We sell robot kits to schools and first-time contest teams. We need an autonomous two-wheeled mini sumo robot, sold assembled and ready to program.

1. Volume: 600 a year.
2. Contest limits: it passes a 100 x 100 mm gauge, with no height limit, and weighs no more than 500 g.
3. The ring is a black disc 770 mm across with a 25 mm white border. The robot must notice the border and must not hook on the rim.
4. Free speed is at least 0.45 m/s on a fresh battery.
5. It pushes our 500 g practice block off the ring. The block takes 1.5 N to keep sliding.
6. It finds an opponent 600 mm away, straight ahead and obliquely to both sides.
7. It survives a 40 N knock anywhere on its front, and 5 N from an opponent that climbs onto it.
8. It runs on one 9 V alkaline block (6LR61, 48.5 x 26.5 x 17.5 mm), changed without tools.
9. It takes the Arduino Nano that schools already use: 17.8 x 43.2 mm, two rows of 15 pins at 2.54 mm, rows 15.24 mm apart. The module plugs in, and its USB socket stays reachable.
10. Contests supply a start receiver with a three-pin 2.54 mm plug. It needs a place to connect.
11. Pupils disconnect sensors and motors with a small screwdriver, without soldering. Expect 30 N of pressure where they do so.
12. Cost aim: 60 euros for parts and material per robot, and no more than 1,000 euros for all tooling together.

We are a small school-kit workshop with two people at the assembly bench. We have no moulding machine of our own.

# The design

**What the ring asks for**

The gauge sets the size. The push is limited by grip before motor power. At about 320 g the robot weighs 0.32 x 9.81 = 3.1 N, and I count on at least 70 % of that on the driven wheels, or 2.2 N. At a grip of 1.0 that gives a 2.2 N push against the 1.5 N needed. The structural cases are the 40 N knock, 5 N on the front, and 30 N from a screwdriver.

**Three levels, because one does not fit**

Laid side by side, the carrier board (82 x 56), the wheels and motors (95 x 33), the battery with its clip (52 x 17.5) and three sensors (18 x 47 each) cover about 11,200 mm². The gauge allows 10,000. So I stack them: drive and battery on the base, opponent sensors on a deck, electronics on top.

Standoffs 30 mm long separate the levels. The battery stands 26.5 mm high on edge, so 25 mm standoffs would be too short below. Above, the front sensor's 22.6 mm ring nuts keep 3.7 mm to the deck and to the board's level.

A castor would be one more part and would hold the front edge off the ring. Instead, the two wheels sit at the rear and the front edge slides on the ring as the third support. The chassis leans forward 4.5° to bring that edge down.

**Flat plates instead of a shell**

A moulded chassis would look tidier, but its tool alone would pass the 1,000 euro limit. Base, deck, upright, wedge, ribs and gussets are laser cut from 3 mm black acrylic, which needs no tool and glues well. Polycarbonate is tougher but chars under a laser. Tabs have 0.3 mm play in their slots for sheet scatter, and a two-part glue fills it.

The wedge is 98 x 35 mm and stands at 47.5° to the ring on three ribs. A 40 N knock near its upper corner has a component of 29.5 N square to the sheet, 31 mm outside the outer rib's slot. Over the 27.7 mm of sheet left beside that slot, this gives about 22 MPa; acrylic breaks at about 70.

The upright takes the same knock 24 mm above the deck. On bare tabs, the nearest would take about three quarters of it: 0.76 x 40 x 24 / 12 mm³ = 61 MPa, if the glued edge beside it gives no help. On a tooth right above a tab, 33 mm up, it would be 40 x 33 / 12 = 110 MPa. So a gusset 24 mm high is glued behind each tab. Its foot is 7 mm long, as a standoff stands close behind the outer ones. Tab and foot together have 62 mm³ at the foot's end: 40 x 33 / 62 = 21 MPa.

The deck has to carry the same 1.32 N m. If 25 mm of its width takes it all behind an outer gusset, less the 5.5 mm lead hole, this gives 1320 / 29.25 mm³ = 45 MPa.

**Getting two motors and wide tyres into 98 mm**

With 33 mm tyres, 0.45 m/s needs 260 rpm. A 200 rpm gearmotor would reach only 0.35 m/s. I take the 6 V, 300 rpm N20 type: 5 rev/s x 104 mm = 0.52 m/s.

A 2.2 N push needs 2.2 / 2 x 0.0165 = 0.018 N m a wheel. The motor is rated at 0.025 continuous and 0.118 at stall. Clean silicone may grip at 1.4, which raises the push to about 3 N and the torque to 0.025, right at the rating.

The motors lie end to end. With the 20.8 mm hubs wholly outside the gearboxes, each side needs 20.8 for the hub + 1 for a gap + 24 for the motor + 3.5 for the glue over its solder tags = 49.3 mm. That leaves 0.7 mm to the gauge and hangs the tyre's centre 11 mm outside the gearbox. So each hub has a pocket 23 mm across and 10.5 mm deep, and the gearbox runs inside the wheel. This also puts the tyre's centre only 0.5 mm beyond the gearbox face, which spares the plain bushes.

The hubs are turned aluminium, with an M4 set screw on the shaft's flat. The tyres are silicone, moulded on the hubs in one simple two-part tool with a side pin. Grooves hold them sideways and a knurl stops them creeping round. Bought wheels would cost less, but grip limits this robot, so money goes here.

**When it rears, and when it reaches the rim**

Above about 5.5 m/s² the wedge lifts, so the software should ramp the motors. If it does not, a 7 mm standoff under the tail, 2 mm above the ring, touches down after about 9° and the robot drops back.

Two reflective sensors look down 14 mm behind the wedge's edge, 3.5 mm above the ring. At 0.52 m/s and 5 m/s² of braking the robot needs 27 mm, so the wedge may pass the rim while the wheels stay well inside. The sensors are therefore let into notches in the base, where they cannot hook on the rim. The wedge's own edge lies 2.3 mm below the base and might catch as the robot backs off, so this needs a test.

**Seeing the opponent**

Three M18 infrared sensors reach 30 to 800 mm. One is clamped through the upright. Two are hot-glued to the deck, 50° to either side, with their caps flush with its edges. The lean points the front beam down: its axis starts 54.5 mm up and is still 7 mm above the ring at 600 mm.

**Power, board and leads**

The L293D driver is cheap, sits in a socket and drops about 2 V. That suits 6 V motors on a 9 V block; a driver with little drop would overfeed them at full duty. At stall the motors see about 4.2 V and draw 0.7 x 4.2 / 6 = 0.5 A each, within the driver's 0.6 A a channel. The slide switch is rated at 0.5 A, so it works only the gate of a MOSFET. A low-drop 5 V regulator feeds the controller, the sensors and the driver's logic, as the battery sags under load. MOSFET and regulator aren't in the model yet, and need places on the board.

The FR4 board is 2 mm thick and stands on four standoffs. On the rear two alone, a 30 N press on a front terminal, 42 mm ahead of them, would give 1.25 N m and, as I estimate, 60 MPa in the deck beside a standoff. So the front two are screwed through the deck into the standoffs below, and take the press down to the base. There about 22 N lands 20 mm outside the line from rib to motor bracket, which are 50 mm apart: 22 x 20 / 75 mm³ = 6 MPa on average.

A press on the supply terminal, at the rear, puts about 23 N on a standoff 37 mm beside the one at the tail. If the 17 mm of deck behind the window carries it all, less a 3.4 mm hole, this gives 23 x 37 / 20.4 mm³ = 42 MPa.

Screw terminals take every sensor, motor and battery lead. Motor and battery leads pass through a 38 x 14 mm window in the deck, and floor sensor leads through two 5.5 mm holes. The Nano plugs into socket strips that lift its USB socket 12.6 mm above the board, clear of the 10 mm capacitor in front.

**Assembly and battery changes**

1. The motors go on the base under bought brackets, followed by the wheels, floor sensors, ribs, wedge and lower standoffs.
2. The deck is built separately with its upright, gussets and sensors, then held down by the board's two front standoffs and a screw at the tail.
3. The board, controller and battery follow.

The battery slides out to the left through a lane just over 18 mm wide, between standoff and tyre. Laid flat, at 26.5 mm, it would not pass. A hook-and-loop tie round battery and base holds it, and the ribs' heels stop it in a ram.

**Check against the brief**

- Volume: not shown. No process here needs more than 600 a year to pay, but the curing time of 1,200 tyres in one mould and the hours at the bench have to be worked out.
- Gauge: met without leads, at 98 mm wide and 97 mm long against 100. It is about 99 mm long with the rear leads dressed. Loose leads could fail it, so they need a tie, which the model lacks.
- Mass: met, at about 320 g by estimate against 500.
- Border and rim: to be tested. Braking from full speed carries the wedge's edge 14 + 27 - 25 = 16 mm past the rim; if it catches there, it needs a runner behind it that lifts it back on.
- Speed: met, 0.52 m/s on a fresh block against 0.45. It falls as the battery ages.
- Push: 2.2 N calculated, less the drag of the sliding front edge; to be tested, as grip is assumed. A 500 g rival with equally good tyres will outpush this robot.
- Opponent at 600 mm: rated for 800 mm; to be tested on dark opponents.
- Knocks and climbing: to be tested. The 5 N load is small beside the knock. On a tooth right above a tab, 33 mm up, the knock gives 21 MPa at the gusset's foot, but 45 MPa in the deck. In the base I estimate 50 MPa for a knock 24 mm up the upright, which is 57 mm above the base, so the tooth's gives 50 x 66 / 57 = 58 MPa. Deck and base have thin margins against 70, and these sums leave out the peaks at holes and slots. Those have to be worked out before release, and thicker sheet used where they pass 70.
- Battery: met, no tools; the 17.5 mm block leaves by a lane just over 18 mm wide.
- Controller and start receiver: met, with two 15-pin sockets 15.24 mm apart and a three-pin header, all at 2.54 mm.
- Wiring: met for disconnecting. The 30 N press is to be tested, above all at the rear, where it may put 42 MPa in the deck beside the tail's standoff. A finger held under the board would spare the deck, but the press would drive the solder ends into it. Base and deck must survive the press, so this too stays open until the peaks are known.
- Cost: not costed. Parts and material have to be priced against 60 euros, and the mould against 1,000. Untooled plates, bought brackets and standoffs, the plain driver and a single mould serve it.

One more open point: the wedge's square-cut edge leaves its front face 3 x cos 47.5° = 2 mm above the ring, so a lower scoop can get under it. The edge has to be bevelled.

design.py (build123d, millimetres) builds the pieces and their assembly, and ends with product, the parts list, where each made piece names the folder of its shop programs. Its other words: bodies: what moves as one, the first standing still; joins: how the copies of a body hold; joints: a tree, each at 0 in the pose drawn; rolls: how it runs on the floor; cables: drawn only; order: each copy with the way it comes from, and how far; show: about six seconds of the product at work; along: threaded on before the wire is fixed; in_place: wound, tied or threaded where it sits; yearly: how many are made in a year; spec: the ratings, loads, sizes and flows of such a product; drives: what moves each axis. Part 1 of 2:

FILE: design.py
"""Two driven wheels, an acrylic frame with a wedge, five sensors and a carrier board."""
from math import acos, atan2, cos, degrees, hypot, radians, sin, tan

from build123d import *


# Chassis sizes run from the centre line (x), the deck's front edge (y) and the base's underside (z).
SIDES = (1, -1)  # the robot's left, its right
UP = (Align.CENTER, Align.CENTER, Align.MIN)
DOWN = (Align.CENTER, Align.CENTER, Align.MAX)

# Frame
SHEET = 3
WIDTH = 98  # plates, sensors and leads all pass the 100 x 100 gauge of the mini sumo class
REAR = 69
TAB_PLAY = 0.3  # takes up the scatter of sheet and cut; a two-part acrylic glue fills it
M3_CLEAR, M2_CLEAR = 3.4, 2.4
WASHER_T = 0.5  # wave washers keep the nuts tight as the acrylic settles
POST_L, POST_AF, POST_STUD, POST_TAPPED = 30, 4.7, 6, 7
DECK_Z = SHEET + POST_L
DECK_TOP = DECK_Z + SHEET
POST_X, POST_FRONT_Y, POST_REAR_Y = 37, 16.5, 64.5
LOWER_POSTS = [(side * POST_X, POST_FRONT_Y) for side in SIDES] + [(0, POST_REAR_Y)]
DECK_POSTS = [(side * POST_X, POST_REAR_Y) for side in SIDES]
BOARD_POSTS = DECK_POSTS + LOWER_POSTS[:2]  # the front two are screwed through the deck into the standoffs below
SKID_L, SKID_AF = 7, 5.5  # a short standoff is the rear post's nut; it stands 2 over the ring, and catches the robot when it rears

# Base
BASE_FRONT, EAR_BACK, WHEEL_NOTCH = -15, 5, 36.5
EAR_W, BASE_W = 95, 81
TAIL_W, TAIL_R = 51, 1.5  # between the wheels
TIE_SLOT = (4.4, 2.2)
MOTOR_TIE_X, MOTOR_TIE_Y = 14, 7.2  # slots for ties in place of the mounts

# Deck
DECK_CLIP = (9, 10)
LEAD_HOLE_D, LEAD_HOLE_X, LEAD_HOLE_Y = 5.5, 43.5, 11  # the cut leaves a smooth edge, and there is no grommet
WINDOW, WINDOW_Y, WINDOW_R = (38, 14), 45, 2  # motor and battery leads pass here

# Upright
UPRIGHT_Y, UPRIGHT_H = 3, 30
UPRIGHT_CLIP = (4.5, 10.5)
TOOTH_PITCH, TOOTH_H, TEETH = 5.4, 6, 3
TOOTH_GROUP_X = 32.3
TOOTH_GROUPS = (-TOOTH_GROUP_X - TOOTH_PITCH / 4, 0, TOOTH_GROUP_X - TOOTH_PITCH / 4)  # middle tooth of each group
UPRIGHT_TABS, UPRIGHT_TAB_L = (-38, -14, 14, 38), 8
GUSSET_L, GUSSET_H, GUSSET_BLUNT = 7, 24, 2  # one behind each tab; the outer ones end just ahead of the front standoffs

# Wedge and ribs
WEDGE_L, WEDGE_ANGLE = 35, 43
TOE_Y, TOE_Z = -25, -2.3  # the edge that slides on the ring
WEDGE_ROW, WEDGE_HOLE_X, WEDGE_HOLE_D = 23, 34.5, 3.5
RIB_PITCH, RIB_TAB_L, RIB_BACK = 13.3, 7, 3
RIB_FOOT_Y, RIB_FOOT_L = -5.5, 11
RIB_HEEL_H, RIB_HEEL_R = 3, 2  # a low heel runs back to the battery, and stops it in a ram
RIBS = (-RIB_PITCH, 0, RIB_PITCH)

# Gearmotor N20, 6 V, 300 rpm
MOTOR_W, MOTOR_H, GEARBOX_L, CAN_L, END_CAP_L = 12, 10, 9, 15, 1.2
GEAR_PLATE_T, MIDDLE_PLATE = 0.8, 5.2
GEAR_POST, GEAR_ARBOR = (3.6, -3), (3, 2.4)
MOTOR_BOSS_D, MOTOR_BOSS_H, FACE_HOLES = 3.9, 0.6, 9
SHAFT_D, SHAFT_PLAY, SHAFT_FLAT, SHAFT_L = 3, 0.03, 2.5, 9.3
TAG_PITCH, TAG_W, TAG_L, REAR_BOSS_D = 7, 1.5, 2, 5
MOTOR_L = GEARBOX_L + CAN_L
MOTOR_X, AXLE_Y, AXLE_Z = 36, 54, SHEET + MOTOR_H / 2

# Motor mount: the long bracket that is sold for the N20
MOUNT_L, MOUNT_W, MOUNT_H, MOUNT_SCREWS = 18, 25, 11.5, 18
MOUNT_WALL, MOUNT_PLAY, MOUNT_LEAD_IN, MOUNT_RIB_W, MOUNT_RIB_H = 1.2, 0.15, 0.4, 1, 0.8
MOUNT_GRIP = 0.04  # its roof presses on the motor once its ears lie flat on the base
MOUNT_EAR_W, MOUNT_EAR_H, NUT_POCKET_AF, NUT_FLOOR = 7, 4.5, 4.1, 2.5
MOUNT_EAR_AT = MOUNT_L - MOUNT_EAR_W / 2
MOUNT_HOLES = [(side * (MOTOR_X - MOUNT_EAR_AT), AXLE_Y + end * MOUNT_SCREWS / 2) for side in SIDES for end in SIDES]

# Wheel
TYRE_D, TYRE_W, TYRE_EDGE = 33, 20, 0.5
HUB_D, HUB_PROUD, HUB_CHAMFER = 26.6, 0.8, 0.3
HUB_L = TYRE_W + HUB_PROUD
HUB_HOLES, HUB_HOLE_D, HUB_HOLE_CIRCLE = 6, 3.7, 15.5
HUB_HOLE_DEPTH, DRILL_POINT = 5, 140
HUB_POCKET_D, HUB_POCKET_L, HUB_GAP = 23, 10.5, 1  # the gearbox runs inside the wheel
GROOVES, GROOVE_W, GROOVE_DEPTH = (3, 8), 2, 0.7  # they key the tyre
SET_SCREW_D, SET_SCREW_PITCH, SET_SCREW_L, SET_SCREW_AT, KEY_HOLE_D = 4, 0.7, 8, 13.5, 5
SET_SCREW_CORE, TAP_END, CORE_END = 3.3, 0.3, -0.8  # thread and core hole end so far from the axis
SET_SCREW_MOUTH = 4.4  # countersink, in which the tyre mould's side pin seats
KNURL = (1, 10)  # it keeps the tyre from creeping round the hub, and ends short of the set screw
WHEEL_TURN = {1: -60, -1: 70}

# The chassis leans forward about the axle until the wedge's edge meets the ring.
TILT = degrees(atan2(AXLE_Y - TOE_Y, AXLE_Z - TOE_Z) - acos(TYRE_D / 2 / hypot(AXLE_Y - TOE_Y, AXLE_Z - TOE_Z)))

# Opponent sensors MZ80, M18 x 1
SENSOR_D, SENSOR_L, SENSOR_PITCH, SENSOR_HOLE_D = 18, 45, 1, 18.4
LENS_CAP_D, LENS_CAP_L, LENS_RECESS_D, LENS_RECESS, LENS_D, LENS_PITCH = 17, 3, 14.4, 1.6, 7, 6.2
GLAND_D, GLAND_L = 5, 2
RING_D, RING_COLLAR_D, RING_L, RING_BAND, RING_RIBS, RING_EDGE = 22.6, 20.6, 7.6, 4.5, 60, 0.7
FRONT_SENSOR_Y, FRONT_SENSOR_H, FRONT_ROLL = -7.6, 15, 30
SIDE_SENSOR_X, SIDE_SENSOR_Y, SIDE_ANGLE, SIDE_ROLL = 43.7, 30, 50, 20  # glued with the rims of their caps flush with the deck's edges
GLUE_L, GLUE_W, GLUE_H, GLUE_UNDER, GLUE_AT = 22, 13, 3, 0.3, 15  # hot melt under the side sensors

# Floor sensors QTR-1A, let into the base's front edge: the eyes are 3.5 over the ring, and nothing stands out below to catch on its rim
FLOOR_BOARD, FLOOR_HOLE_D, FLOOR_HOLE_AT, FLOOR_EYE, FLOOR_PADS, SOLDER_H = (7.6, 12.7, 0.8), 2.2, -4.6, 1.4, 4.9, 0.8
EYE_BODY, EYE_SUNK = (2.9, 3.6, 1.7), 0.1
FLOOR_X, FLOOR_NOTCH_L = 37, 9
FLOOR_Y, FLOOR_Z = BASE_FRONT + FLOOR_NOTCH_L - FLOOR_BOARD[1] / 2, EYE_SUNK + EYE_BODY[2]

# Leads; hot melt over their soldered ends takes the pull off the joints, and holds the floor sensors in their notches
LEAD_D, MOTOR_LEAD_D = 1.4, 1.6
TAG_BEAD, PAD_BEAD, BEAD_R = (11, 6, 3.5), (14, 9, 2), 0.8
TAG_LEAD_AT = 1.4

# Battery 6LR61, on edge behind the ribs. With its tie slackened, a finger pushes it out to the left between standoff and tyre
BATTERY_W, BATTERY_D, BATTERY_CASE, BATTERY_H, CLIP_TOP, SNAP_PITCH = 26.5, 17.5, 46.2, 48.5, 51.7, 12.7
CLIP_L, CLIP_W, SNAP_D = 26, 13, (5.8, 8.4)
BATTERY_Y = 28.2
BATTERY_PLAY = 0.2
TIE_W, TIE_T, TIE_X = 8, 1.5, -RIB_PITCH / 2  # a hook-and-loop tie round its waist, which is opened and closed under the base
BATTERY_TIE_SLOTS = [(TIE_X, BATTERY_Y + end * (BATTERY_D + TIE_SLOT[1]) / 2) for end in SIDES]

# Main board; its parts are placed from its centre
BOARD_W, BOARD_L, BOARD_R, BOARD_HOLE_D = 82, 56, 3.5, 3.2
BOARD_T = 2  # thicker than the usual 1.6, to bend less under a screwdriver between its standoffs
BOARD_Y = (POST_FRONT_Y + POST_REAR_Y) / 2
BOARD_Z = DECK_TOP + POST_L
BOARD_HOLES = [(side * POST_X, y - BOARD_Y) for side in SIDES for y in (POST_FRONT_Y, POST_REAR_Y)]
PITCH, PIN, PIN_D, LEG_L = 2.54, 0.64, 0.6, 3
PIN_GRIP = 0.03
SIGNAL_TERMINAL = dict(poles=3, pitch=3.5, depth=6.8, height=8.6)
MOTOR_TERMINAL = dict(poles=2, pitch=3.5, depth=6.8, height=8.6)
SUPPLY_TERMINAL = dict(poles=2, pitch=5, depth=7.6, height=10)
WIRE_ENTRY_Z, DOVETAIL, TERMINAL_SEAM, PROBE_HOLE_D = 2.6, 0.8, 0.3, 0.8
TERMINAL_COLUMNS = (-26.6, -14, -1.4)
FLOOR_TERMINALS = [(x, -17.8, 0) for x in TERMINAL_COLUMNS]
OPPONENT_TERMINALS = [(x, 17, 180) for x in TERMINAL_COLUMNS]
MOTOR_TERMINALS = [(-32.4, y, -90) for y in (9, -10)]
SUPPLY_AT = (32.3, 15.4, 90)
FUSE_AT = (26.2, 11.5, 270)  # between the supply terminal and the controller
DRIVER_AT, DIP_AT, BUZZER_AT, NANO_AT, CAPACITOR_AT = (-25, -0.5, 0), (-6, 5.2, -90), (-4.8, -6.4, 0), (15.4, 1.6, 0), (9.9, -22.6, 0)
HEADER_AT, BUTTON_AT, SWITCH_AT = (35.5, -14.9, 90), (34.4, -6.9, 0), (35.5, 3, 90)
DIODES = [(29, y, 0) for y in (1.6, 6.5)]
DIODE_BODY = (4.4, 2.7, 2.2)
LAMPS = [(x, -24.5, 90) for x in (23, 27.2, 31.4)]
DRIVER_PINS, DIL_ROWS, DRIVER_BODY, DRIVER_SOCKET = 8, 7.62, (19.3, 6.4, 3.3), (20.3, 10, 4.4)
DRIVER_SEAT = 0.7
DIP_BODY, DIP_SET = (9.2, 9.8, 5.6), (1, -1, 1)
BUZZER_D, BUZZER_H, BUZZER_PINS = 12, 9.5, 7.6
CAPACITOR_D, CAPACITOR_H, CAPACITOR_BASE = 8, 10, (8.3, 8.3, 1.6)
LAMP_D, LAMP_H = 3, 5
HEADER_H, HEADER_PIN_H = 2.5, 8.2
BUTTON_BODY, BUTTON_D, BUTTON_H, BUTTON_PEGS, COVER_T = (6, 6, 2.8), 3.4, 3.8, 4.4, 0.25
SWITCH_BODY, SWITCH_KNOB, SWITCH_TRAVEL = (8.2, 3.7, 3.2), (1.6, 1.6, 2.3), 2
NANO_BOARD, NANO_PINS, NANO_ROWS, NANO_SOCKET_H = (17.8, 43.2, 1.6), 15, 15.24, 8.5
NANO_HOLES, NANO_HOLE_D = 40.64, 1.8
NANO_USB, NANO_USB_Y = (7.6, 9, 3.9), -18.4
NANO_CHIP, NANO_CHIP_Y, NANO_RESET, NANO_RESET_Y, NANO_LAMPS_Y, NANO_ICSP_Y = 7, -6, (5.6, 3.6, 1.5), 5, 12, 19.05
NANO_LAMPS, NANO_LAMP_PITCH, NANO_RESISTORS_Y = 4, 2.2, 9


def row(count, pitch):
    """Places at a pitch, centred on zero."""
    return [(k - (count - 1) / 2) * pitch for k in range(count)]


def on_slope(along, out=0):
    """(y, z) of a place up the wedge's rear face, or standing out of it toward the front."""
    a = radians(WEDGE_ANGLE)
    return TOE_Y + along * cos(a) - out * sin(a), TOE_Z + along * sin(a) + out * cos(a)


def make_base():
    half = [(EAR_W / 2, BASE_FRONT), (EAR_W / 2, EAR_BACK), (BASE_W / 2, EAR_BACK), (BASE_W / 2, WHEEL_NOTCH), (TAIL_W / 2, WHEEL_NOTCH), (TAIL_W / 2, REAR)]
    with BuildPart() as base:
        with BuildSketch() as plan:
            Polygon(*half, *[(-x, y) for x, y in reversed(half)], align=None)
            fillet([v for v in plan.vertices() if abs(v.X) < TAIL_W / 2 + TAIL_R], TAIL_R)
            with Locations(*[(x, RIB_FOOT_Y) for x in RIBS]):
                Rectangle(SHEET + TAB_PLAY, RIB_FOOT_L + TAB_PLAY, mode=Mode.SUBTRACT)
            with Locations(*[(side * FLOOR_X, BASE_FRONT) for side in SIDES]):
                Rectangle(FLOOR_BOARD[0] + TAB_PLAY, 2 * FLOOR_NOTCH_L, mode=Mode.SUBTRACT)  # takes a QTR-1A board
            with Locations(*BATTERY_TIE_SLOTS):
                SlotCenterToCenter(TIE_W, TIE_SLOT[1], mode=Mode.SUBTRACT)
            with Locations(*[(side * MOTOR_TIE_X, AXLE_Y + end * MOTOR_TIE_Y) for side in SIDES for end in SIDES]):
                Rectangle(*TIE_SLOT, mode=Mode.SUBTRACT)
        extrude(amount=SHEET)
        with Locations(*LOWER_POSTS):
            Hole(M3_CLEAR / 2)
        with Locations(*MOUNT_HOLES):
            Hole(M2_CLEAR / 2)
    return base.part


def make_deck():
    half = [(WIDTH / 2, 0), (WIDTH / 2, REAR - DECK_CLIP[1]), (WIDTH / 2 - DECK_CLIP[0], REAR)]
    with BuildPart() as deck:
        with BuildSketch():
            Polygon(*half, *[(-x, y) for x, y in reversed(half)], align=None)
            with Locations(*[(x, UPRIGHT_Y + SHEET / 2) for x in UPRIGHT_TABS]):
                Rectangle(UPRIGHT_TAB_L + TAB_PLAY, SHEET + TAB_PLAY, mode=Mode.SUBTRACT)
            with Locations((0, WINDOW_Y)):
                RectangleRounded(*WINDOW, WINDOW_R, mode=Mode.SUBTRACT)
        extrude(amount=SHEET)
        with Locations(*LOWER_POSTS, *DECK_POSTS):
            Hole(M3_CLEAR / 2)
        with Locations(*[(side * LEAD_HOLE_X, LEAD_HOLE_Y) for side in SIDES]):
            Hole(LEAD_HOLE_D / 2)
    return deck.part


def make_upright():
    crest = []
    for middle in TOOTH_GROUPS:
        peaks = [middle + x for x in row(TEETH, TOOTH_PITCH)]
        crest.append((peaks[0] - TOOTH_PITCH / 4, UPRIGHT_H))
        for x in peaks:
            crest += [(x, UPRIGHT_H + TOOTH_H / 2), (x + TOOTH_PITCH / 2, UPRIGHT_H - TOOTH_H / 2)]
        crest.append((peaks[-1] + TOOTH_PITCH * 3 / 4, UPRIGHT_H))
    flank = [(WIDTH / 2, 0), (WIDTH / 2, UPRIGHT_H - UPRIGHT_CLIP[1]), (WIDTH / 2 - UPRIGHT_CLIP[0], UPRIGHT_H)]
    with BuildPart() as upright:
        with BuildSketch():
            Polygon(*flank, *reversed(crest), *[(-x, y) for x, y in reversed(flank)], align=None)
            with Locations(*[(x, -SHEET / 2) for x in UPRIGHT_TABS]):
                Rectangle(UPRIGHT_TAB_L, SHEET)
        extrude(amount=SHEET)
        with Locations((0, FRONT_SENSOR_H)):
            Hole(SENSOR_HOLE_D / 2)  # takes an M18 x 1 sensor barrel
    return upright.part


def make_wedge():
    with BuildPart() as wedge:
        with BuildSketch():
            Rectangle(WIDTH, WEDGE_L, align=(Align.CENTER, Align.MIN))
            with Locations(*[(x, WEDGE_ROW) for x in RIBS]):
                Rectangle(SHEET + TAB_PLAY, RIB_TAB_L + TAB_PLAY, mode=Mode.SUBTRACT)
        extrude(amount=SHEET)
        with Locations(*[(side * WEDGE_HOLE_X, WEDGE_ROW) for side in SIDES]):
            Hole(WEDGE_HOLE_D / 2)
    return wedge.part


def make_rib():
    nose = (SHEET + SHEET / 2 - TOE_Z) / sin(radians(WEDGE_ANGLE))  # the blunt nose is half a sheet high
    low, high = WEDGE_ROW - RIB_TAB_L / 2, WEDGE_ROW + RIB_TAB_L / 2
    heel, instep = BATTERY_Y - BATTERY_D / 2 - BATTERY_PLAY, (RIB_BACK, SHEET + RIB_HEEL_H)
    with BuildPart() as rib:
        with BuildSketch() as outline:
            Polygon((on_slope(nose)[0], SHEET), (heel, SHEET), (heel, instep[1]), instep, (RIB_BACK, on_slope(WEDGE_L)[1]), on_slope(WEDGE_L),
                    on_slope(high), on_slope(high, SHEET), on_slope(low, SHEET), on_slope(low), on_slope(nose), align=None)
            fillet(outline.vertices().sort_by_distance(instep)[0], RIB_HEEL_R)
            with Locations((RIB_FOOT_Y, SHEET / 2)):
                Rectangle(RIB_FOOT_L, SHEET)
        extrude(amount=SHEET)
    return rib.part


def make_gusset():
    with BuildPart() as gusset:
        with BuildSketch():
            Polygon((0, 0), (GUSSET_L, 0), (GUSSET_L, GUSSET_BLUNT), (GUSSET_BLUNT, GUSSET_H), (0, GUSSET_H), align=None)
        extrude(amount=SHEET)
    return gusset.part


def hub_holes():
    return [(place.position.X, place.position.Y) for place in PolarLocations(HUB_HOLE_CIRCLE / 2, HUB_HOLES).local_locations]


def make_hub():
    cone = 1 / tan(radians(DRILL_POINT / 2))
    with BuildPart() as hub:
        Cylinder(HUB_D / 2, HUB_L, align=UP)
        Cylinder(HUB_POCKET_D / 2, HUB_POCKET_L, align=UP, mode=Mode.SUBTRACT)
        Hole(SHAFT_D / 2)  # H7, for the gearmotor's 3 mm D shaft
        rims = hub.edges().filter_by(GeomType.CIRCLE)
        chamfer([e for e in rims if e.arc_center.Z != HUB_POCKET_L or e.radius < SHAFT_D], HUB_CHAMFER)
        with BuildSketch(Plane.XZ):
            with Locations(*[(HUB_D / 2, z) for z in GROOVES]):
                Rectangle(2 * GROOVE_DEPTH, GROOVE_W)
        revolve(axis=Axis.Z, mode=Mode.SUBTRACT)
        with Locations((0, 0, HUB_L)), Locations(*hub_holes()):
            CounterSinkHole(HUB_HOLE_D / 2, HUB_HOLE_D / 2 + HUB_CHAMFER / 2, HUB_HOLE_DEPTH, 90)
            with Locations((0, 0, -HUB_HOLE_DEPTH)):
                Cone(0, HUB_HOLE_D / 2, cone * HUB_HOLE_D / 2, align=DOWN, mode=Mode.SUBTRACT)
        with BuildSketch(Plane.XY.offset(SET_SCREW_AT)):
            Polygon((0, CORE_END - cone * SET_SCREW_CORE / 2), (SET_SCREW_CORE / 2, CORE_END), (SET_SCREW_CORE / 2, TAP_END),
                    (SET_SCREW_D / 2, TAP_END), (SET_SCREW_D / 2, (HUB_D - SET_SCREW_MOUTH + SET_SCREW_D) / 2), (SET_SCREW_MOUTH / 2 + 1, HUB_D / 2 + 1), (0, HUB_D / 2 + 1), align=None)
        revolve(axis=Axis((0, 0, SET_SCREW_AT), (0, 1, 0)), mode=Mode.SUBTRACT)
    return hub.part


def make_tyre():
    with BuildPart() as tyre:
        Cylinder(TYRE_D / 2, TYRE_W, align=UP)
        fillet(tyre.edges().filter_by(GeomType.CIRCLE), TYRE_EDGE)
        Hole(HUB_D / 2)
        with BuildSketch(Plane.XZ):
            with Locations(*[(HUB_D / 2, z) for z in GROOVES]):
                Rectangle(2 * GROOVE_DEPTH, GROOVE_W)
        revolve(axis=Axis.Z)
        with Locations(Location((0, 0, SET_SCREW_AT), (-90, 0, 0))):
            Cylinder(KEY_HOLE_D / 2, TYRE_D, align=UP, mode=Mode.SUBTRACT)  # the key reaches the set screw here
    return tyre.part


def spot(place, z=0):
    x, y, turn = place
    return Location((x, y, z), (0, 0, turn))


def pole_legs(terminal):
    return [(x, 0) for x in row(terminal["poles"], terminal["pitch"])]


DRIVER_LEGS = [(x, y) for y in row(2, DIL_ROWS) for x in row(DRIVER_PINS, PITCH)]
DIP_LEGS = [(x, y) for y in row(2, DIL_ROWS) for x in row(len(DIP_SET), PITCH)]
NANO_LEGS = [(x, y) for x in row(2, NANO_ROWS) for y in row(NANO_PINS, PITCH)]
ICSP_PINS = [(x, NANO_ICSP_Y + y) for x in row(3, PITCH) for y in row(2, PITCH)]
THREE_LEGS, LAMP_LEGS, BUZZER_LEGS = ([(x, 0) for x in row(*legs)] for legs in ((3, PITCH), (2, PITCH), (2, BUZZER_PINS)))
LEG_HOLES = [  # place, legs, drill
    *[(place, pole_legs(SIGNAL_TERMINAL), 1.2) for place in FLOOR_TERMINALS + OPPONENT_TERMINALS],
    *[(place, pole_legs(MOTOR_TERMINAL), 1.2) for place in MOTOR_TERMINALS],
    (SUPPLY_AT, pole_legs(SUPPLY_TERMINAL), 1.3),
    (DRIVER_AT, DRIVER_LEGS, 0.8), (DIP_AT, DIP_LEGS, 0.8), (NANO_AT, NANO_LEGS, 1), (BUZZER_AT, BUZZER_LEGS, 1),
    (HEADER_AT, THREE_LEGS, 1), (SWITCH_AT, THREE_LEGS, 0.8), *[(place, LAMP_LEGS, 0.9) for place in LAMPS],
]


def make_main_board():
    with BuildPart() as board:
        with BuildSketch():
            RectangleRounded(BOARD_W, BOARD_L, BOARD_R)
        extrude(amount=BOARD_T)
        with Locations(*BOARD_HOLES):
            Hole(BOARD_HOLE_D / 2)
        for place, legs, drill in LEG_HOLES:
            with Locations(spot(place)), Locations(*legs):
                Hole(drill / 2)
    return board.part


# Bought parts

def gear_teeth(tip, teeth):
    with BuildSketch() as gear:
        Circle(tip - 0.35)
        with PolarLocations(tip - 0.25, teeth):
            Rectangle(0.5, 0.25)
    return gear.sketch


def make_motor():
    with BuildPart() as motor:
        with BuildSketch(Plane.XY.offset(-GEARBOX_L)):
            Circle(MOTOR_W / 2)
            Rectangle(MOTOR_W, MOTOR_H, mode=Mode.INTERSECT)
        extrude(amount=END_CAP_L - CAN_L)
    return motor.part


def make_motor_end_cap():
    with BuildPart() as cap:
        with BuildSketch(Plane.XY.offset(-MOTOR_L)):
            Circle(MOTOR_W / 2)
            Rectangle(MOTOR_W, MOTOR_H, mode=Mode.INTERSECT)
        extrude(amount=END_CAP_L)
        with Locations((0, 0, -MOTOR_L)):
            Cylinder(REAR_BOSS_D / 2, 1.2, align=DOWN)  # rear bearing
            with GridLocations(TAG_PITCH, 0, 2, 1):
                Box(0.3, TAG_W, TAG_L, align=DOWN)  # solder tags
    return cap.part


def make_gearbox():
    with BuildPart() as gearbox:
        with BuildSketch(*[Plane.XY.offset(-z) for z in (0, MIDDLE_PLATE, GEARBOX_L - GEAR_PLATE_T)]):
            RectangleRounded(MOTOR_W, MOTOR_H, 0.6)
        extrude(amount=-GEAR_PLATE_T)
        with Locations(*[(side * GEAR_POST[0], side * GEAR_POST[1]) for side in SIDES]):
            Cylinder(1.1, GEARBOX_L, align=DOWN)
        Cylinder(MOTOR_BOSS_D / 2, MOTOR_BOSS_H, align=UP)
        Hole(SHAFT_D / 2, MIDDLE_PLATE + GEAR_PLATE_T)  # plain bushes
        with GridLocations(FACE_HOLES, 0, 2, 1):
            Hole(0.8, GEAR_PLATE_T)  # M1.6
    return gearbox.part


def make_gear_train():
    wheel, pinion = gear_teeth(2.1, 20), gear_teeth(0.7, 6)
    with BuildPart() as train:
        for side in SIDES:
            x, y = side * GEAR_ARBOR[0], side * GEAR_ARBOR[1]
            for gear, start, end in ((pinion, GEAR_PLATE_T, MIDDLE_PLATE), (wheel, 3.6 + side / 2, 4.4 + side / 2),
                                     (pinion, MIDDLE_PLATE + GEAR_PLATE_T, GEARBOX_L - GEAR_PLATE_T), (wheel, 6.7 + side / 2, 7.5 + side / 2)):
                extrude(Pos(x, y, -start) * gear, amount=start - end)
    return train.part


def make_motor_shaft():
    last_gear = gear_teeth(3.1, 30)
    with BuildPart() as shaft:
        with Locations((0, 0, SHAFT_L)):
            Cylinder((SHAFT_D - SHAFT_PLAY) / 2, SHAFT_L + MIDDLE_PLATE + GEAR_PLATE_T, align=DOWN)
        chamfer(shaft.edges().sort_by(Axis.Z)[-1], HUB_CHAMFER)
        with Locations((0, SHAFT_FLAT - SHAFT_D / 2, HUB_GAP)):
            Box(SHAFT_D, SHAFT_D, SHAFT_L, align=(Align.CENTER, Align.MIN, Align.MIN), mode=Mode.SUBTRACT)
        extrude(Pos(0, 0, -GEAR_PLATE_T - 0.05) * last_gear, amount=-1.8)
    return shaft.part


def make_motor_mount():
    side_wall, roof = MOTOR_W / 2 + MOUNT_PLAY, MOTOR_H - MOUNT_GRIP
    half = [(side_wall + MOUNT_LEAD_IN, 0), (side_wall, MOUNT_LEAD_IN), (side_wall, roof)]
    ribs = (-GEAR_PLATE_T - MOUNT_PLAY - MOUNT_RIB_W / 2, -MIDDLE_PLATE + MOUNT_PLAY + MOUNT_RIB_W / 2)
    screws = [(-MOUNT_EAR_AT, end * MOUNT_SCREWS / 2) for end in SIDES]
    with BuildPart() as mount:
        with Locations((-MOUNT_L / 2, 0)):
            Box(MOUNT_L, 2 * (side_wall + MOUNT_WALL), MOUNT_H, align=UP)
        fillet(mount.edges().group_by(Axis.Z)[-1].filter_by(Axis.X), MOUNT_WALL)
        with BuildSketch():
            with Locations((-MOUNT_EAR_AT, 0)):
                RectangleRounded(MOUNT_EAR_W, MOUNT_W, MOUNT_EAR_W / 3)
        extrude(amount=MOUNT_EAR_H)
        with BuildSketch(Plane.YZ):
            Polygon(*half, *[(-y, z) for y, z in reversed(half)], align=None)
        extrude(amount=-MOUNT_L, mode=Mode.SUBTRACT)
        with Locations(*[(x, side * (side_wall - MOUNT_RIB_H / 2), MOUNT_LEAD_IN) for x in ribs for side in SIDES]):
            Box(MOUNT_RIB_W, MOUNT_RIB_H, roof - MOUNT_LEAD_IN, align=UP)  # they stand between the gearbox plates
        with BuildSketch(Plane.XY.offset(NUT_FLOOR)):
            with Locations(*screws):
                RegularPolygon(NUT_POCKET_AF / 2, 6, major_radius=False)  # takes an M2 nut
        extrude(amount=MOUNT_H, mode=Mode.SUBTRACT)
        with Locations(*screws):
            Hole(M2_CLEAR / 2)
    return mount.part


def make_opponent_sensor():
    r, turns = SENSOR_D / 2, SENSOR_L - LENS_CAP_L - 2
    crests = [(r - depth, -LENS_CAP_L - (k + step) * SENSOR_PITCH) for k in range(turns) for depth, step in ((0, 0), (0.1, 0.5))]  # the thread's ridges
    with BuildPart() as barrel:
        with BuildSketch(Plane.XZ):
            Polygon((0, -LENS_CAP_L), (0, -SENSOR_L), (r - 0.5, -SENSOR_L), (r, -LENS_CAP_L - turns), *reversed(crests), align=None)
        revolve(axis=Axis.Z)
        with Locations((0, 0, -SENSOR_L)):
            Cylinder(GLAND_D / 2, GLAND_L, align=DOWN)
        with Locations((0, 5.5, -SENSOR_L)):
            Cylinder(1.3, 1, align=DOWN)  # range screw
            with Locations((0, 0, -1)):
                Box(0.5, 3, 1, mode=Mode.SUBTRACT)
    return barrel.part


def make_sensor_lens():
    with BuildPart() as lens:
        with Locations((0, 0, -LENS_RECESS)), GridLocations(LENS_PITCH, 0, 2, 1):
            Cylinder(LENS_D / 2, LENS_RECESS, align=UP)
        with BuildSketch(Plane.XY.offset(-LENS_RECESS)):
            Rectangle(0.9, LENS_RECESS_D)  # between sender and receiver
        extrude(amount=LENS_RECESS, mode=Mode.SUBTRACT)
        domes = [Pos(x, 0, -0.1 - LENS_D) * Solid.make_sphere(LENS_D).rotate(Axis.X, 90) for x in row(2, LENS_PITCH)]
        add(domes[0].fuse(domes[1]), mode=Mode.INTERSECT)
        with BuildSketch(Plane.XZ):
            Polygon((0, -LENS_CAP_L), (LENS_CAP_D / 2, -LENS_CAP_L), (LENS_CAP_D / 2, -0.3), (LENS_CAP_D / 2 - 0.3, 0),
                    (LENS_RECESS_D / 2, 0), (LENS_RECESS_D / 2, -LENS_RECESS), (0, -LENS_RECESS), align=None)
        revolve(axis=Axis.Z)
    return lens.part


def make_ring_nut():
    with BuildPart() as nut:
        Cylinder(RING_COLLAR_D / 2, RING_L, align=UP)
        with BuildSketch(Plane.XY.offset(RING_L)):
            Circle(RING_D / 2 - 0.3)
            with PolarLocations(RING_D / 2 - 0.3, RING_RIBS):
                Rectangle(0.6, 0.6)
        extrude(amount=-RING_BAND)
        with BuildSketch(Plane.XZ):
            with Locations((RING_D / 2, RING_L)):
                RegularPolygon(RING_EDGE, 4)  # the ribs run out in a bevel
        revolve(axis=Axis.Z, mode=Mode.SUBTRACT)
        Hole(SENSOR_D / 2)
    return nut.part


def make_glue_bed():
    with BuildPart() as glue:
        with BuildSketch():
            RectangleRounded(GLUE_W, GLUE_L, 4)
        extrude(amount=GLUE_H)
        fillet(glue.faces().sort_by(Axis.Z)[-1].edges(), 1)
        with Locations((0, 0, GLUE_UNDER + SENSOR_D / 2)):
            Cylinder(SENSOR_D / 2, 2 * GLUE_L, rotation=(90, 0, 0), mode=Mode.SUBTRACT)
    return glue.part


def make_tag_bead():
    with BuildPart() as bead:
        with BuildSketch(Plane.XY.offset(-MOTOR_L)):
            with Locations((0, TAG_W)):
                RectangleRounded(*TAG_BEAD[:2], 2 * BEAD_R)
        extrude(amount=-TAG_BEAD[2])
        fillet(bead.faces().sort_by(Axis.Z)[0].edges(), BEAD_R)
        with BuildSketch(Plane.XY.offset(-MOTOR_L)):
            with Locations((0, -TAG_W / 2)):
                SlotCenterToCenter(TAG_W, REAR_BOSS_D + 0.2, rotation=90)  # the rear bearing stays free
        extrude(amount=-TAG_BEAD[2], mode=Mode.SUBTRACT)
        with Locations((0, 0, -MOTOR_L)), GridLocations(TAG_PITCH, 0, 2, 1):
            Box(0.3, TAG_W, TAG_L, align=DOWN, mode=Mode.SUBTRACT)
            with Locations((0, TAG_W / 2, -TAG_LEAD_AT)):
                Cylinder(MOTOR_LEAD_D / 2, TAG_BEAD[1], rotation=(-90, 0, 0), align=UP, mode=Mode.SUBTRACT)
    return bead.part


def make_pad_bead():
    """It lies on the base round the notch, and reaches down to the sensor's pads."""
    sunk = SHEET - FLOOR_Z - FLOOR_BOARD[2]
    with BuildPart() as bead:
        with BuildSketch(Plane.XY.offset(sunk)):
            RectangleRounded(*PAD_BEAD[:2], 2 * BEAD_R)
        extrude(amount=PAD_BEAD[2])
        fillet(bead.faces().sort_by(Axis.Z)[-1].edges(), BEAD_R)
        with BuildSketch():
            with Locations((0, -PAD_BEAD[1] / 2)):
                Rectangle(FLOOR_BOARD[0], (PAD_BEAD[1] + FLOOR_BOARD[1]) / 2 - FLOOR_PADS, align=(Align.CENTER, Align.MIN))
        extrude(amount=sunk)
        with GridLocations(PITCH, 0, 3, 1):
            Cone(0.8, 0.5, SOLDER_H, align=UP, mode=Mode.SUBTRACT)
            Hole(LEAD_D / 2)
    return bead.part


def make_floor_sensor():
    with BuildPart() as sensor:
        Box(*FLOOR_BOARD, align=UP)
        with Locations((0, FLOOR_HOLE_AT)):
            Hole(FLOOR_HOLE_D / 2)
        with Locations(*[(x, FLOOR_PADS, FLOOR_BOARD[2]) for x in row(3, PITCH)]):
            Cone(0.8, 0.5, SOLDER_H, align=UP)  # soldered pads: out, plus, ground
    return sensor.part


def make_floor_sensor_eye():
    with BuildPart() as eye:
        with Locations((0, FLOOR_EYE)):
            Box(*EYE_BODY, align=DOWN)
            with GridLocations(4.6, 0, 2, 1):
                Box(0.8, 1.6, 0.5, align=DOWN)  # resistors
    return eye.part


def make_battery():
    with BuildPart() as battery:
        Box(BATTERY_W, BATTERY_D, BATTERY_CASE, align=UP)
        fillet(battery.edges().filter_by(Axis.Z), 2)
        for x, d in zip(row(2, SNAP_PITCH), SNAP_D):
            with Locations((x, 0, BATTERY_CASE)):
                Cylinder(d / 2, BATTERY_H - BATTERY_CASE, align=UP)
    return battery.part


def make_battery_clip():
    with BuildPart() as clip:
        with BuildSketch(Plane.XY.offset(BATTERY_CASE)):
            RectangleRounded(CLIP_L, CLIP_W, 4)
        extrude(amount=CLIP_TOP - BATTERY_CASE)
        fillet(clip.faces().sort_by(Axis.Z)[-1].edges(), 1)
        for x, d in zip(row(2, SNAP_PITCH), SNAP_D):
            with Locations((x, 0, BATTERY_CASE)):
                Cylinder(d / 2, BATTERY_H - BATTERY_CASE, align=UP, mode=Mode.SUBTRACT)
    return clip.part


def make_battery_tie():
    high = SHEET + BATTERY_W
    with BuildPart() as tie:
        with BuildSketch(Plane.YZ):
            with Locations((0, high / 2)):
                RectangleRounded(BATTERY_D + 2 * TIE_T, high + 2 * TIE_T, TIE_T)
                Rectangle(BATTERY_D, high, mode=Mode.SUBTRACT)
            with Locations((0, -TIE_T)):
                Rectangle(BATTERY_D, TIE_T, align=(Align.CENTER, Align.MAX))  # its ends lap here
        extrude(amount=TIE_W / 2, both=True)
    return tie.part


def make_standoff():
    with BuildPart() as standoff:
        Cylinder(0.59 * POST_AF, POST_L, align=UP)
        chamfer(standoff.edges().filter_by(GeomType.CIRCLE), 0.4)
        with BuildSketch():
            RegularPolygon(POST_AF / 2, 6, major_radius=False)
        extrude(amount=POST_L, mode=Mode.INTERSECT)
        with Locations((0, 0, POST_L)):
            CounterSinkHole(1.5, 1.8, POST_TAPPED, 90)
        Cylinder(1.5, POST_STUD, align=DOWN)
        chamfer(standoff.edges().group_by(Axis.Z)[0], 0.3)
    return standoff.part


def make_tail_skid():
    with BuildPart() as skid:
        Cylinder(0.59 * SKID_AF, SKID_L, align=UP)
        chamfer(skid.edges().filter_by(GeomType.CIRCLE), 0.6)
        with BuildSketch():
            RegularPolygon(SKID_AF / 2, 6, major_radius=False)
        extrude(amount=SKID_L, mode=Mode.INTERSECT)
        Hole(1.5)
    return skid.part


def make_pan_screw(d, length, head_d, head_h):
    with BuildPart() as screw:
        Cylinder(head_d / 2, head_h, align=UP)
        fillet(screw.edges().sort_by(Axis.Z)[-1], head_h / 2)
        Cylinder(d / 2, length, align=DOWN)
        chamfer(screw.edges().sort_by(Axis.Z)[0], d / 8)
        with BuildSketch(Plane.XY.offset(head_h)):
            Rectangle(d, d / 4)
            Rectangle(d / 4, d)
        extrude(amount=-head_h / 2, mode=Mode.SUBTRACT)
    return screw.part


def make_nut(d, flats, height, collar=0):
    with BuildPart() as nut:
        Cylinder(0.58 * flats, height, align=UP)
        chamfer(nut.edges().filter_by(GeomType.CIRCLE), 0.07 * flats)
        with BuildSketch():
            RegularPolygon(flats / 2, 6, major_radius=False)
        extrude(amount=height, mode=Mode.INTERSECT)
        if collar:
            with Locations((0, 0, height)):
                Cone(0.475 * flats, 0.4 * flats, collar, align=UP)  # holds the nylon ring
        Hole(d / 2)
    return nut.part


def make_wave_washer():
    with BuildPart() as washer:
        Cylinder(3.5, WASHER_T, align=UP)  # DIN 137, pressed flat
        Hole(1.6)
    return washer.part


def make_set_screw():
    with BuildPart() as screw:
        Cylinder(SET_SCREW_D / 2, SET_SCREW_L, align=DOWN)
        chamfer(screw.edges().sort_by(Axis.Z)[0], 0.48)
        with BuildSketch():
            RegularPolygon(1, 6, major_radius=False)
        extrude(amount=-2.5, mode=Mode.SUBTRACT)
    return screw.part


def make_terminal(poles, pitch, depth, height, seam=False, probe_holes=False):
    crown, shoulder = pitch / 2 + 0.1, 0.6 * height
    half = [(depth / 2, 0), (depth / 2, shoulder), (crown, height)]
    with BuildPart() as housing:
        with BuildSketch(Plane.YZ):
            Polygon(*half, *[(-y, z) for y, z in reversed(half)], align=None)
        extrude(amount=poles * pitch / 2 + 0.1, both=True)
        for end, mode in ((1, Mode.ADD), (-1, Mode.SUBTRACT)):  # dovetails, and the grooves that take a neighbour's
            with Locations((end * (poles * pitch / 2 + 0.1), 0, 0)), GridLocations(0, depth * 0.6, 1, 2):
                Box(DOVETAIL if end > 0 else DOVETAIL / 2, DOVETAIL, shoulder, align=UP, mode=mode)
        if seam:
            with BuildSketch(Plane.YZ):
                with Locations((0, shoulder)):
                    Rectangle(depth, height - shoulder, align=(Align.CENTER, Align.MIN))
                Polygon(*[(y - TERMINAL_SEAM, z - TERMINAL_SEAM) for y, z in half], *[(TERMINAL_SEAM - y, z - TERMINAL_SEAM) for y, z in reversed(half)], align=None, mode=Mode.SUBTRACT)
            extrude(amount=TERMINAL_SEAM / 2, both=True, mode=Mode.SUBTRACT)
        if probe_holes:
            with Locations(*[Location((x, depth / 2, WIRE_ENTRY_Z), (-90, 0, 0)) for x in row(poles, pitch)]):
                Hole(PROBE_HOLE_D / 2, depth / 2)
        with GridLocations(pitch, 0, poles, 1):
            with Locations((0, 0, height)):
                Hole(0.38 * pitch, height - WIRE_ENTRY_Z)
            Hole(0.45)
            with Locations((0, 1.5 - depth / 2, WIRE_ENTRY_Z)):
                Box(0.72 * pitch, depth, 3.6, mode=Mode.SUBTRACT)  # wire entry
    return housing.part


def make_terminal_clamps(poles, pitch, depth, height):
    with BuildPart() as clamps:
        with GridLocations(pitch, 0, poles, 1):
            with Locations((0, 0, WIRE_ENTRY_Z)):
                Box(0.72 * pitch, 3, 3.6)
                Cylinder(0.36 * pitch, height - WIRE_ENTRY_Z - 1.8, align=UP)
                Cylinder(0.45, WIRE_ENTRY_Z + LEG_L, align=DOWN)
                with Locations((0, -0.5, 0)):
                    Box(2, 3, 2, mode=Mode.SUBTRACT)
            with Locations((0, 0, height - 1.8)):
                Box(0.5, pitch, 1.2, mode=Mode.SUBTRACT)  # screw slot
    return clamps.part


def make_driver_socket():
    with BuildPart() as socket:
        Box(*DRIVER_SOCKET, align=UP)
        with Locations((0, 0, DRIVER_SOCKET[2])):
            Box(DRIVER_SOCKET[0], 4, 2, mode=Mode.SUBTRACT)
            with Locations(*DRIVER_LEGS):
                Box(0.5 - PIN_GRIP, 0.3 - PIN_GRIP, 3, align=DOWN, mode=Mode.SUBTRACT)
        with Locations(*DRIVER_LEGS):
            Cylinder(PIN_D / 2, LEG_L, align=DOWN)
    return socket.part


def make_driver():
    with BuildPart() as driver:
        with BuildSketch(Plane.XY.offset(DRIVER_SEAT)):
            Rectangle(*DRIVER_BODY[:2])
        extrude(amount=DRIVER_BODY[2])
        chamfer(driver.faces().sort_by(Axis.Z)[-1].edges(), 0.3)
        with Locations((DRIVER_BODY[0] / 2 - 0.5, 0, DRIVER_SEAT + DRIVER_BODY[2])):
            Hole(1.1, 0.6)  # notch at pin 1
        with Locations((3 - DRIVER_BODY[0] / 2, 0, DRIVER_SEAT + DRIVER_BODY[2])):
            Hole(0.8, 0.2)  # ejector mark
    return driver.part


def make_driver_legs():
    knee = DRIVER_SEAT + DRIVER_BODY[2] / 2
    reach = (DIL_ROWS - DRIVER_BODY[1]) / 2 + 0.15
    with BuildPart() as legs:
        with Locations(*DRIVER_LEGS):
            Box(1.3, 0.3, knee, align=UP)
            Box(0.5, 0.3, 3, align=DOWN)
        with Locations((0, 0, knee)), GridLocations(PITCH, DRIVER_BODY[1] + reach, DRIVER_PINS, 2):
            Box(1.3, reach, 0.3, align=UP)
    return legs.part


def make_dip_switch():
    with BuildPart() as body:
        Box(*DIP_BODY, align=UP)
        with Locations((0, 0, DIP_BODY[2])), GridLocations(PITCH, 0, len(DIP_SET), 1):
            Box(1.6, 4, 1, align=DOWN, mode=Mode.SUBTRACT)
        with Locations(*DIP_LEGS):
            Cylinder(PIN_D / 2, LEG_L, align=DOWN)
    return body.part


def make_dip_sliders():
    with BuildPart() as sliders:
        with Locations(*[(x, way, DIP_BODY[2] - 1) for x, way in zip(row(len(DIP_SET), PITCH), DIP_SET)]):
            Box(1.5, 1.6, 2, align=UP)
    return sliders.part


def make_buzzer():
    with BuildPart() as buzzer:
        Cylinder(BUZZER_D / 2, BUZZER_H, align=UP)
        fillet(buzzer.edges().sort_by(Axis.Z)[-1], 0.4)
        with Locations((0, 0, BUZZER_H)):
            Hole(1.1, 2)
        with Locations(*BUZZER_LEGS):
            Cylinder(PIN_D / 2, LEG_L, align=DOWN)
    return buzzer.part


def make_capacitor():
    with BuildPart() as can:
        with Locations((0, 0, CAPACITOR_BASE[2])):
            Cylinder(CAPACITOR_D / 2, CAPACITOR_H - CAPACITOR_BASE[2], align=UP)
        fillet(can.edges().filter_by(GeomType.CIRCLE), 0.5)
        with Locations((0, 0, CAPACITOR_BASE[2] + 1.5)):
            Torus(CAPACITOR_D / 2 + 0.2, 0.55, mode=Mode.SUBTRACT)  # rolled bead
    return can.part


def make_capacitor_base():
    with BuildPart() as base:
        Box(*CAPACITOR_BASE, align=UP)
        chamfer(base.edges().filter_by(Axis.Z).group_by(Axis.X)[-1], 1.4)
    return base.part


def make_diode():
    with BuildPart() as diode:
        Box(*DIODE_BODY, align=UP)
        chamfer(diode.faces().sort_by(Axis.Z)[-1].edges(), 0.2)
        with GridLocations(DIODE_BODY[0], 0, 2, 1):
            Box(0.8, 1.4, 1.1, align=UP)  # legs
    return diode.part


def make_lamp():
    with BuildPart() as lamp:
        Cylinder(LAMP_D / 2, LAMP_H, align=UP)
        fillet(lamp.edges().sort_by(Axis.Z)[-1], LAMP_D / 2 - 0.1)
        Cylinder(LAMP_D / 2 + 0.4, 1, align=UP)
        with Locations(*LAMP_LEGS):
            Cylinder(PIN_D / 2, LEG_L, align=DOWN)
    return lamp.part


def make_header():
    with BuildPart() as header:
        with BuildSketch():
            with Locations(*THREE_LEGS):
                RectangleRounded(PITCH + 0.1, PITCH, 0.5)
                Rectangle(PIN - PIN_GRIP, PIN - PIN_GRIP, mode=Mode.SUBTRACT)
        extrude(amount=HEADER_H)
    return header.part


def make_header_pin():
    with BuildPart() as pin:
        with Locations((0, 0, -LEG_L)):
            Box(PIN, PIN, LEG_L + HEADER_PIN_H, align=UP)
    return pin.part


def make_start_button():
    with BuildPart() as body:
        Box(*BUTTON_BODY, align=UP)
        with GridLocations(BUTTON_BODY[0] + 1, 4.5, 2, 2):
            Box(1.2, 0.7, 0.8, align=UP)  # legs
        with Locations((0, 0, BUTTON_BODY[2])):
            Hole(BUTTON_D / 2 + 0.05, 1)
            with GridLocations(BUTTON_PEGS, BUTTON_PEGS, 2, 2):
                Cylinder(0.45, 2 * COVER_T, align=UP)  # staked pegs
    return body.part


def make_button_cover():
    with BuildPart() as cover:
        with BuildSketch(Plane.XY.offset(BUTTON_BODY[2])):
            Rectangle(*BUTTON_BODY[:2])
            Circle(BUTTON_D / 2 + 0.05, mode=Mode.SUBTRACT)
            with GridLocations(BUTTON_PEGS, BUTTON_PEGS, 2, 2):
                Circle(0.45, mode=Mode.SUBTRACT)
        extrude(amount=COVER_T)
    return cover.part


def make_button_plunger():
    with BuildPart() as plunger:
        with Locations((0, 0, BUTTON_H)):
            Cylinder(BUTTON_D / 2, BUTTON_H - BUTTON_BODY[2] + 1, align=DOWN)
        fillet(plunger.edges().sort_by(Axis.Z)[-1], 0.2)
    return plunger.part


def make_power_switch():
    with BuildPart() as frame:
        Box(*SWITCH_BODY, align=UP)
        with Locations((0, 0, SWITCH_BODY[2])):
            Box(SWITCH_KNOB[0] + SWITCH_TRAVEL, SWITCH_KNOB[1] + 0.1, 1, align=DOWN, mode=Mode.SUBTRACT)
        with Locations(*THREE_LEGS):
            Cylinder(PIN_D / 2, LEG_L, align=DOWN)
    return frame.part


def make_switch_cover():
    length, width, height = SWITCH_BODY
    with BuildPart() as cover:
        with BuildSketch(Plane.XY.offset(height)):
            Rectangle(length + 2 * COVER_T, width)
            Rectangle(SWITCH_KNOB[0] + SWITCH_TRAVEL, SWITCH_KNOB[1] + 0.1, mode=Mode.SUBTRACT)
        extrude(amount=COVER_T)
        with Locations((0, 0, height)), GridLocations(length + COVER_T, 0, 2, 1):
            Box(COVER_T, width / 2, height / 2, align=DOWN)  # clinched tabs
    return cover.part


def make_switch_knob():
    with BuildPart() as knob:
        with Locations((-SWITCH_TRAVEL / 2, 0, SWITCH_BODY[2] - 1)):
            Box(*SWITCH_KNOB[:2], SWITCH_KNOB[2] + 1, align=UP)
        fillet(knob.faces().sort_by(Axis.Z)[-1].edges(), 0.3)
    return knob.part


def make_socket_strip():
    with BuildPart() as strip:
        Box(PITCH, NANO_PINS * PITCH, NANO_SOCKET_H, align=UP)
        with GridLocations(0, PITCH, 1, NANO_PINS):
            Cylinder(PIN_D / 2, LEG_L, align=DOWN)
            with Locations((0, 0, NANO_SOCKET_H)):
                Box(PIN - PIN_GRIP, PIN - PIN_GRIP, HEADER_PIN_H - HEADER_H, align=DOWN, mode=Mode.SUBTRACT)
    return strip.part


def make_controller():
    with BuildPart() as board:
        with BuildSketch():
            Rectangle(*NANO_BOARD[:2])
            with GridLocations(NANO_ROWS, NANO_HOLES, 2, 2):
                Circle(NANO_HOLE_D / 2, mode=Mode.SUBTRACT)
            with Locations(*NANO_LEGS):
                Rectangle(PIN, PIN, mode=Mode.SUBTRACT)
        extrude(amount=NANO_BOARD[2])
    return board.part


def make_controller_chips():
    top = Plane.XY.offset(NANO_BOARD[2])
    with BuildPart() as chips:
        with BuildSketch():
            with Locations(*NANO_LEGS):
                RectangleRounded(PITCH, PITCH + 0.1, 0.4)
                Rectangle(PIN, PIN, mode=Mode.SUBTRACT)
        extrude(amount=-HEADER_H)
        with BuildSketch(top):
            with Locations(*ICSP_PINS):
                RectangleRounded(PITCH + 0.1, PITCH + 0.1, 0.5)
                Rectangle(PIN, PIN, mode=Mode.SUBTRACT)
        extrude(amount=HEADER_H)
        with Locations(top), Locations((0, NANO_CHIP_Y)):
            Box(NANO_CHIP, NANO_CHIP, 1.1, rotation=(0, 0, 45), align=UP)
        with Locations(top), Locations((0, NANO_RESISTORS_Y)), GridLocations(NANO_LAMP_PITCH, 0, NANO_LAMPS, 1):
            Box(0.8, 1.6, 0.5, align=UP)  # the lamps' resistors
        with Locations((0, NANO_CHIP_Y)):
            Box(3.9, 10, 1.6, align=DOWN)  # USB bridge
        with Locations((0, NANO_LAMPS_Y)):
            Box(6.5, 3.5, 1.6, align=DOWN)  # 5 V regulator
    return chips.part

def make_controller_metal():
    top = Plane.XY.offset(NANO_BOARD[2])
    usb_w, usb_l, usb_h = NANO_USB
    with BuildPart() as metal:
        with Locations((0, 0, -HEADER_PIN_H)), Locations(*NANO_LEGS):
            Box(PIN, PIN, HEADER_PIN_H + NANO_BOARD[2] + 1.3, align=UP)
        with Locations(top):
            with Locations(*NANO_LEGS):
                Cone(0.9, 0.5, 0.8, align=UP)  # solder
            with Locations(*ICSP_PINS):
                Box(PIN, PIN, HEADER_PIN_H, align=UP)
            with Locations((0, NANO_CHIP_Y)), PolarLocations(NANO_CHIP / 2 + 0.5, 4, 45), GridLocations(0, 0.8, 1, 8):
                Box(1, 0.35, 0.6, align=UP)  # the processor's legs
            with Locations((0, NANO_RESET_Y)):
                Box(*NANO_RESET, align=UP)
                Box(NANO_RESET[0] + 2.4, 0.8, 0.5, align=UP)  # its legs
            with Locations((-4, 0)):
                Box(3.2, 1.3, 0.9, rotation=(0, 0, 45), align=UP)  # resonator
            with Locations((0, NANO_USB_Y)):
                Box(*NANO_USB, align=UP)  # mini USB B socket
                with GridLocations(usb_w + 1.6, 5.5, 2, 2):
                    Box(1.6, 1.8, 0.5, align=UP)
                with Locations((0, -2, usb_h / 2)):
                    Box(usb_w - 0.7, usb_l - 2, usb_h - 0.8, mode=Mode.SUBTRACT)
                with Locations((0, 0.5, usb_h / 2)):
                    Box(5, usb_l - 2, 1)
                with Locations((0, -1.5, usb_h)), GridLocations(1.7, 0, 4, 1):
                    Box(0.4, 3.6, 1, mode=Mode.SUBTRACT)  # spring tongues
                with Locations((0, 2.4, usb_h)):
                    Box(4, 0.6, 1, mode=Mode.SUBTRACT)
    return metal.part


def make_controller_lamps():
    with BuildPart() as lamps:
        with Locations((0, NANO_LAMPS_Y, NANO_BOARD[2])), GridLocations(NANO_LAMP_PITCH, 0, NANO_LAMPS, 1):
            Box(1.1, 2, 0.7, align=UP)
        with Locations((0, NANO_RESET_Y, NANO_BOARD[2] + NANO_RESET[2])):
            Box(2.8, 1.4, 0.9, align=UP)  # reset key
    return lamps.part


# Places in the chassis
CHASSIS = Location((0, 0, TYRE_D / 2), (TILT, 0, 0)) * Location((0, -AXLE_Y, -AXLE_Z))
FLIP = Location((0, 0, 0), (180, 0, 0))


def at(x, y, z, turn=(0, 0, 0)):
    return CHASSIS * Location((x, y, z), turn)


def point(place, *xyz):
    return [round(v, 4) for v in (place * Pos(*xyz)).position]


def way(place, *xyz):
    return [round(v, 6) for v in (place * Pos(*xyz)).position - place.position]


def motor_at(side):
    return CHASSIS * Plane((side * MOTOR_X, AXLE_Y, AXLE_Z), x_dir=(0, side, 0), z_dir=(side, 0, 0)).location


def shaft_at(side):
    return motor_at(side) * Rot(0, 0, WHEEL_TURN[side])


def wheel_at(side):
    return shaft_at(side) * Pos(0, 0, HUB_GAP - HUB_POCKET_L)


def set_screw_at(side):
    return wheel_at(side) * Location((0, SHAFT_FLAT - SHAFT_D / 2 + SET_SCREW_L, SET_SCREW_AT), (-90, 0, 0))


def side_bed_at(side):
    return at(side * SIDE_SENSOR_X, SIDE_SENSOR_Y, DECK_TOP, (0, 0, side * SIDE_ANGLE))


def on_board(place, z=0):
    return at(0, BOARD_Y, BOARD_Z + BOARD_T) * spot(place, z)


WEDGE_AT = at(0, TOE_Y, TOE_Z, (WEDGE_ANGLE, 0, 0))
FRONT_SENSOR = at(0, FRONT_SENSOR_Y, DECK_TOP + FRONT_SENSOR_H, (90, 0, FRONT_ROLL))
SENSORS = [FRONT_SENSOR] + [side_bed_at(side) * Location((0, 0, GLUE_UNDER + SENSOR_D / 2), (90, 0, side * SIDE_ROLL)) for side in SIDES]
STUDS = [at(x, y, z) * FLIP for posts, z in ((LOWER_POSTS, 0), (DECK_POSTS, DECK_Z)) for x, y in posts]
TAIL_STUD = STUDS[len(LOWER_POSTS) - 1]
FLOOR_SENSORS = [at(side * FLOOR_X, FLOOR_Y, FLOOR_Z) for side in SIDES]
BATTERY_AT = CHASSIS * Plane((-CLIP_TOP / 2, BATTERY_Y, SHEET + BATTERY_W / 2), x_dir=(0, 0, -1), z_dir=(1, 0, 0)).location
NANO = on_board(NANO_AT, NANO_SOCKET_H + HEADER_H)

if __name__ == "__main__":
    rib, gusset, hub, tyre, mount = make_rib(), make_gusset(), make_hub(), make_tyre(), make_motor_mount()
    motor, end_cap, gearbox, gear_train, shaft = make_motor(), make_motor_end_cap(), make_gearbox(), make_gear_train(), make_motor_shaft()
    barrel, lens, ring_nut, glue_bed = make_opponent_sensor(), make_sensor_lens(), make_ring_nut(), make_glue_bed()
    floor_sensor, floor_eye = make_floor_sensor(), make_floor_sensor_eye()
    standoff, set_screw, nut_m3, nut_m2 = make_standoff(), make_set_screw(), make_nut(3, 5.5, 2.4), make_nut(2, 4, 1.6, collar=0.6)
    deck_screw, board_screw = make_pan_screw(3, 8, 5.6, 2.4), make_pan_screw(3, 6, 5.6, 2.4)
    screw_m2, washer, tag_bead, pad_bead = make_pan_screw(2, 10, 4, 1.6), make_wave_washer(), make_tag_bead(), make_pad_bead()
    signal_terminal, signal_clamps = make_terminal(**SIGNAL_TERMINAL, probe_holes=True), make_terminal_clamps(**SIGNAL_TERMINAL)
    motor_terminal, motor_clamps = make_terminal(**MOTOR_TERMINAL, seam=True), make_terminal_clamps(**MOTOR_TERMINAL)
    diode, lamp, strip, header_pin = make_diode(), make_lamp(), make_socket_strip(), make_header_pin()
    assembly = Compound(children=[
        CHASSIS * make_base(),  # Base-1
        at(0, 0, DECK_Z) * make_deck(),  # Deck-1
        at(0, UPRIGHT_Y + SHEET, DECK_TOP, (90, 0, 0)) * make_upright(),  # Upright-1
        WEDGE_AT * make_wedge(),  # Wedge-1
        *[at(x - SHEET / 2, 0, 0, (90, 90, 0)) * rib for x in RIBS],  # Rib
        *[at(x - SHEET / 2, UPRIGHT_Y + SHEET, DECK_TOP, (90, 90, 0)) * gusset for x in UPRIGHT_TABS],  # Gusset
        *[wheel_at(side) * hub for side in SIDES],  # Hub
        *[wheel_at(side) * tyre for side in SIDES],  # Tyre
        *[set_screw_at(side) * set_screw for side in SIDES],  # Set screw
        *[motor_at(side) * motor for side in SIDES],  # Motor
        *[motor_at(side) * end_cap for side in SIDES],  # Motor end cap
        *[motor_at(side) * gearbox for side in SIDES],  # Gearbox
        *[motor_at(side) * gear_train for side in SIDES],  # Gear train
        *[shaft_at(side) * shaft for side in SIDES],  # Motor shaft
        *[motor_at(side) * tag_bead for side in SIDES],  # Tag bead
        *[at(side * MOTOR_X, AXLE_Y, SHEET, (0, 0, 90 - side * 90)) * mount for side in SIDES],  # Motor mount
        *[at(x, y, 0) * FLIP * screw_m2 for x, y in MOUNT_HOLES],  # Screw M2
        *[at(x, y, SHEET + NUT_FLOOR) * nut_m2 for x, y in MOUNT_HOLES],  # Lock nut M2
        *[place * floor_sensor for place in FLOOR_SENSORS],  # Floor sensor
        *[place * floor_eye for place in FLOOR_SENSORS],  # Floor sensor eye
        *[place * Pos(0, FLOOR_PADS, FLOOR_BOARD[2]) * pad_bead for place in FLOOR_SENSORS],  # Pad bead
        BATTERY_AT * make_battery(),  # Battery-1
        BATTERY_AT * make_battery_clip(),  # Battery clip-1
        at(TIE_X, BATTERY_Y, 0) * make_battery_tie(),  # Battery tie-1
        *[at(x, y, SHEET) * standoff for x, y in LOWER_POSTS],  # Standoff
        *[at(x, y, DECK_TOP) * standoff for x, y in BOARD_POSTS],  # Standoff
        *[place * washer for place in STUDS],  # Wave washer
        *[place * Pos(0, 0, WASHER_T) * nut_m3 for place in STUDS if place is not TAIL_STUD],  # Nut M3
        TAIL_STUD * Pos(0, 0, WASHER_T) * make_tail_skid(),  # Tail skid-1
        at(*LOWER_POSTS[-1], DECK_TOP) * deck_screw,  # Deck screw-1
        *[place * barrel for place in SENSORS],  # Opponent sensor
        *[place * lens for place in SENSORS],  # Sensor lens
        at(0, UPRIGHT_Y, DECK_TOP + FRONT_SENSOR_H, (90, 0, 0)) * ring_nut,  # Ring nut-1
        at(0, UPRIGHT_Y + SHEET, DECK_TOP + FRONT_SENSOR_H, (-90, 0, 0)) * ring_nut,  # Ring nut-2
        *[side_bed_at(side) * Pos(0, GLUE_AT) * glue_bed for side in SIDES],  # Glue bed
        at(0, BOARD_Y, BOARD_Z) * make_main_board(),  # Main board-1
        *[at(x, y, BOARD_Z + BOARD_T) * board_screw for x, y in BOARD_POSTS],  # Board screw
        *[on_board(place) * signal_terminal for place in FLOOR_TERMINALS + OPPONENT_TERMINALS],  # Signal terminal
        *[on_board(place) * signal_clamps for place in FLOOR_TERMINALS + OPPONENT_TERMINALS],  # Signal clamps
        *[on_board(place) * motor_terminal for place in MOTOR_TERMINALS],  # Motor terminal
        *[on_board(place) * motor_clamps for place in MOTOR_TERMINALS],  # Motor clamps
        on_board(SUPPLY_AT) * make_terminal(**SUPPLY_TERMINAL, seam=True),  # Supply terminal-1
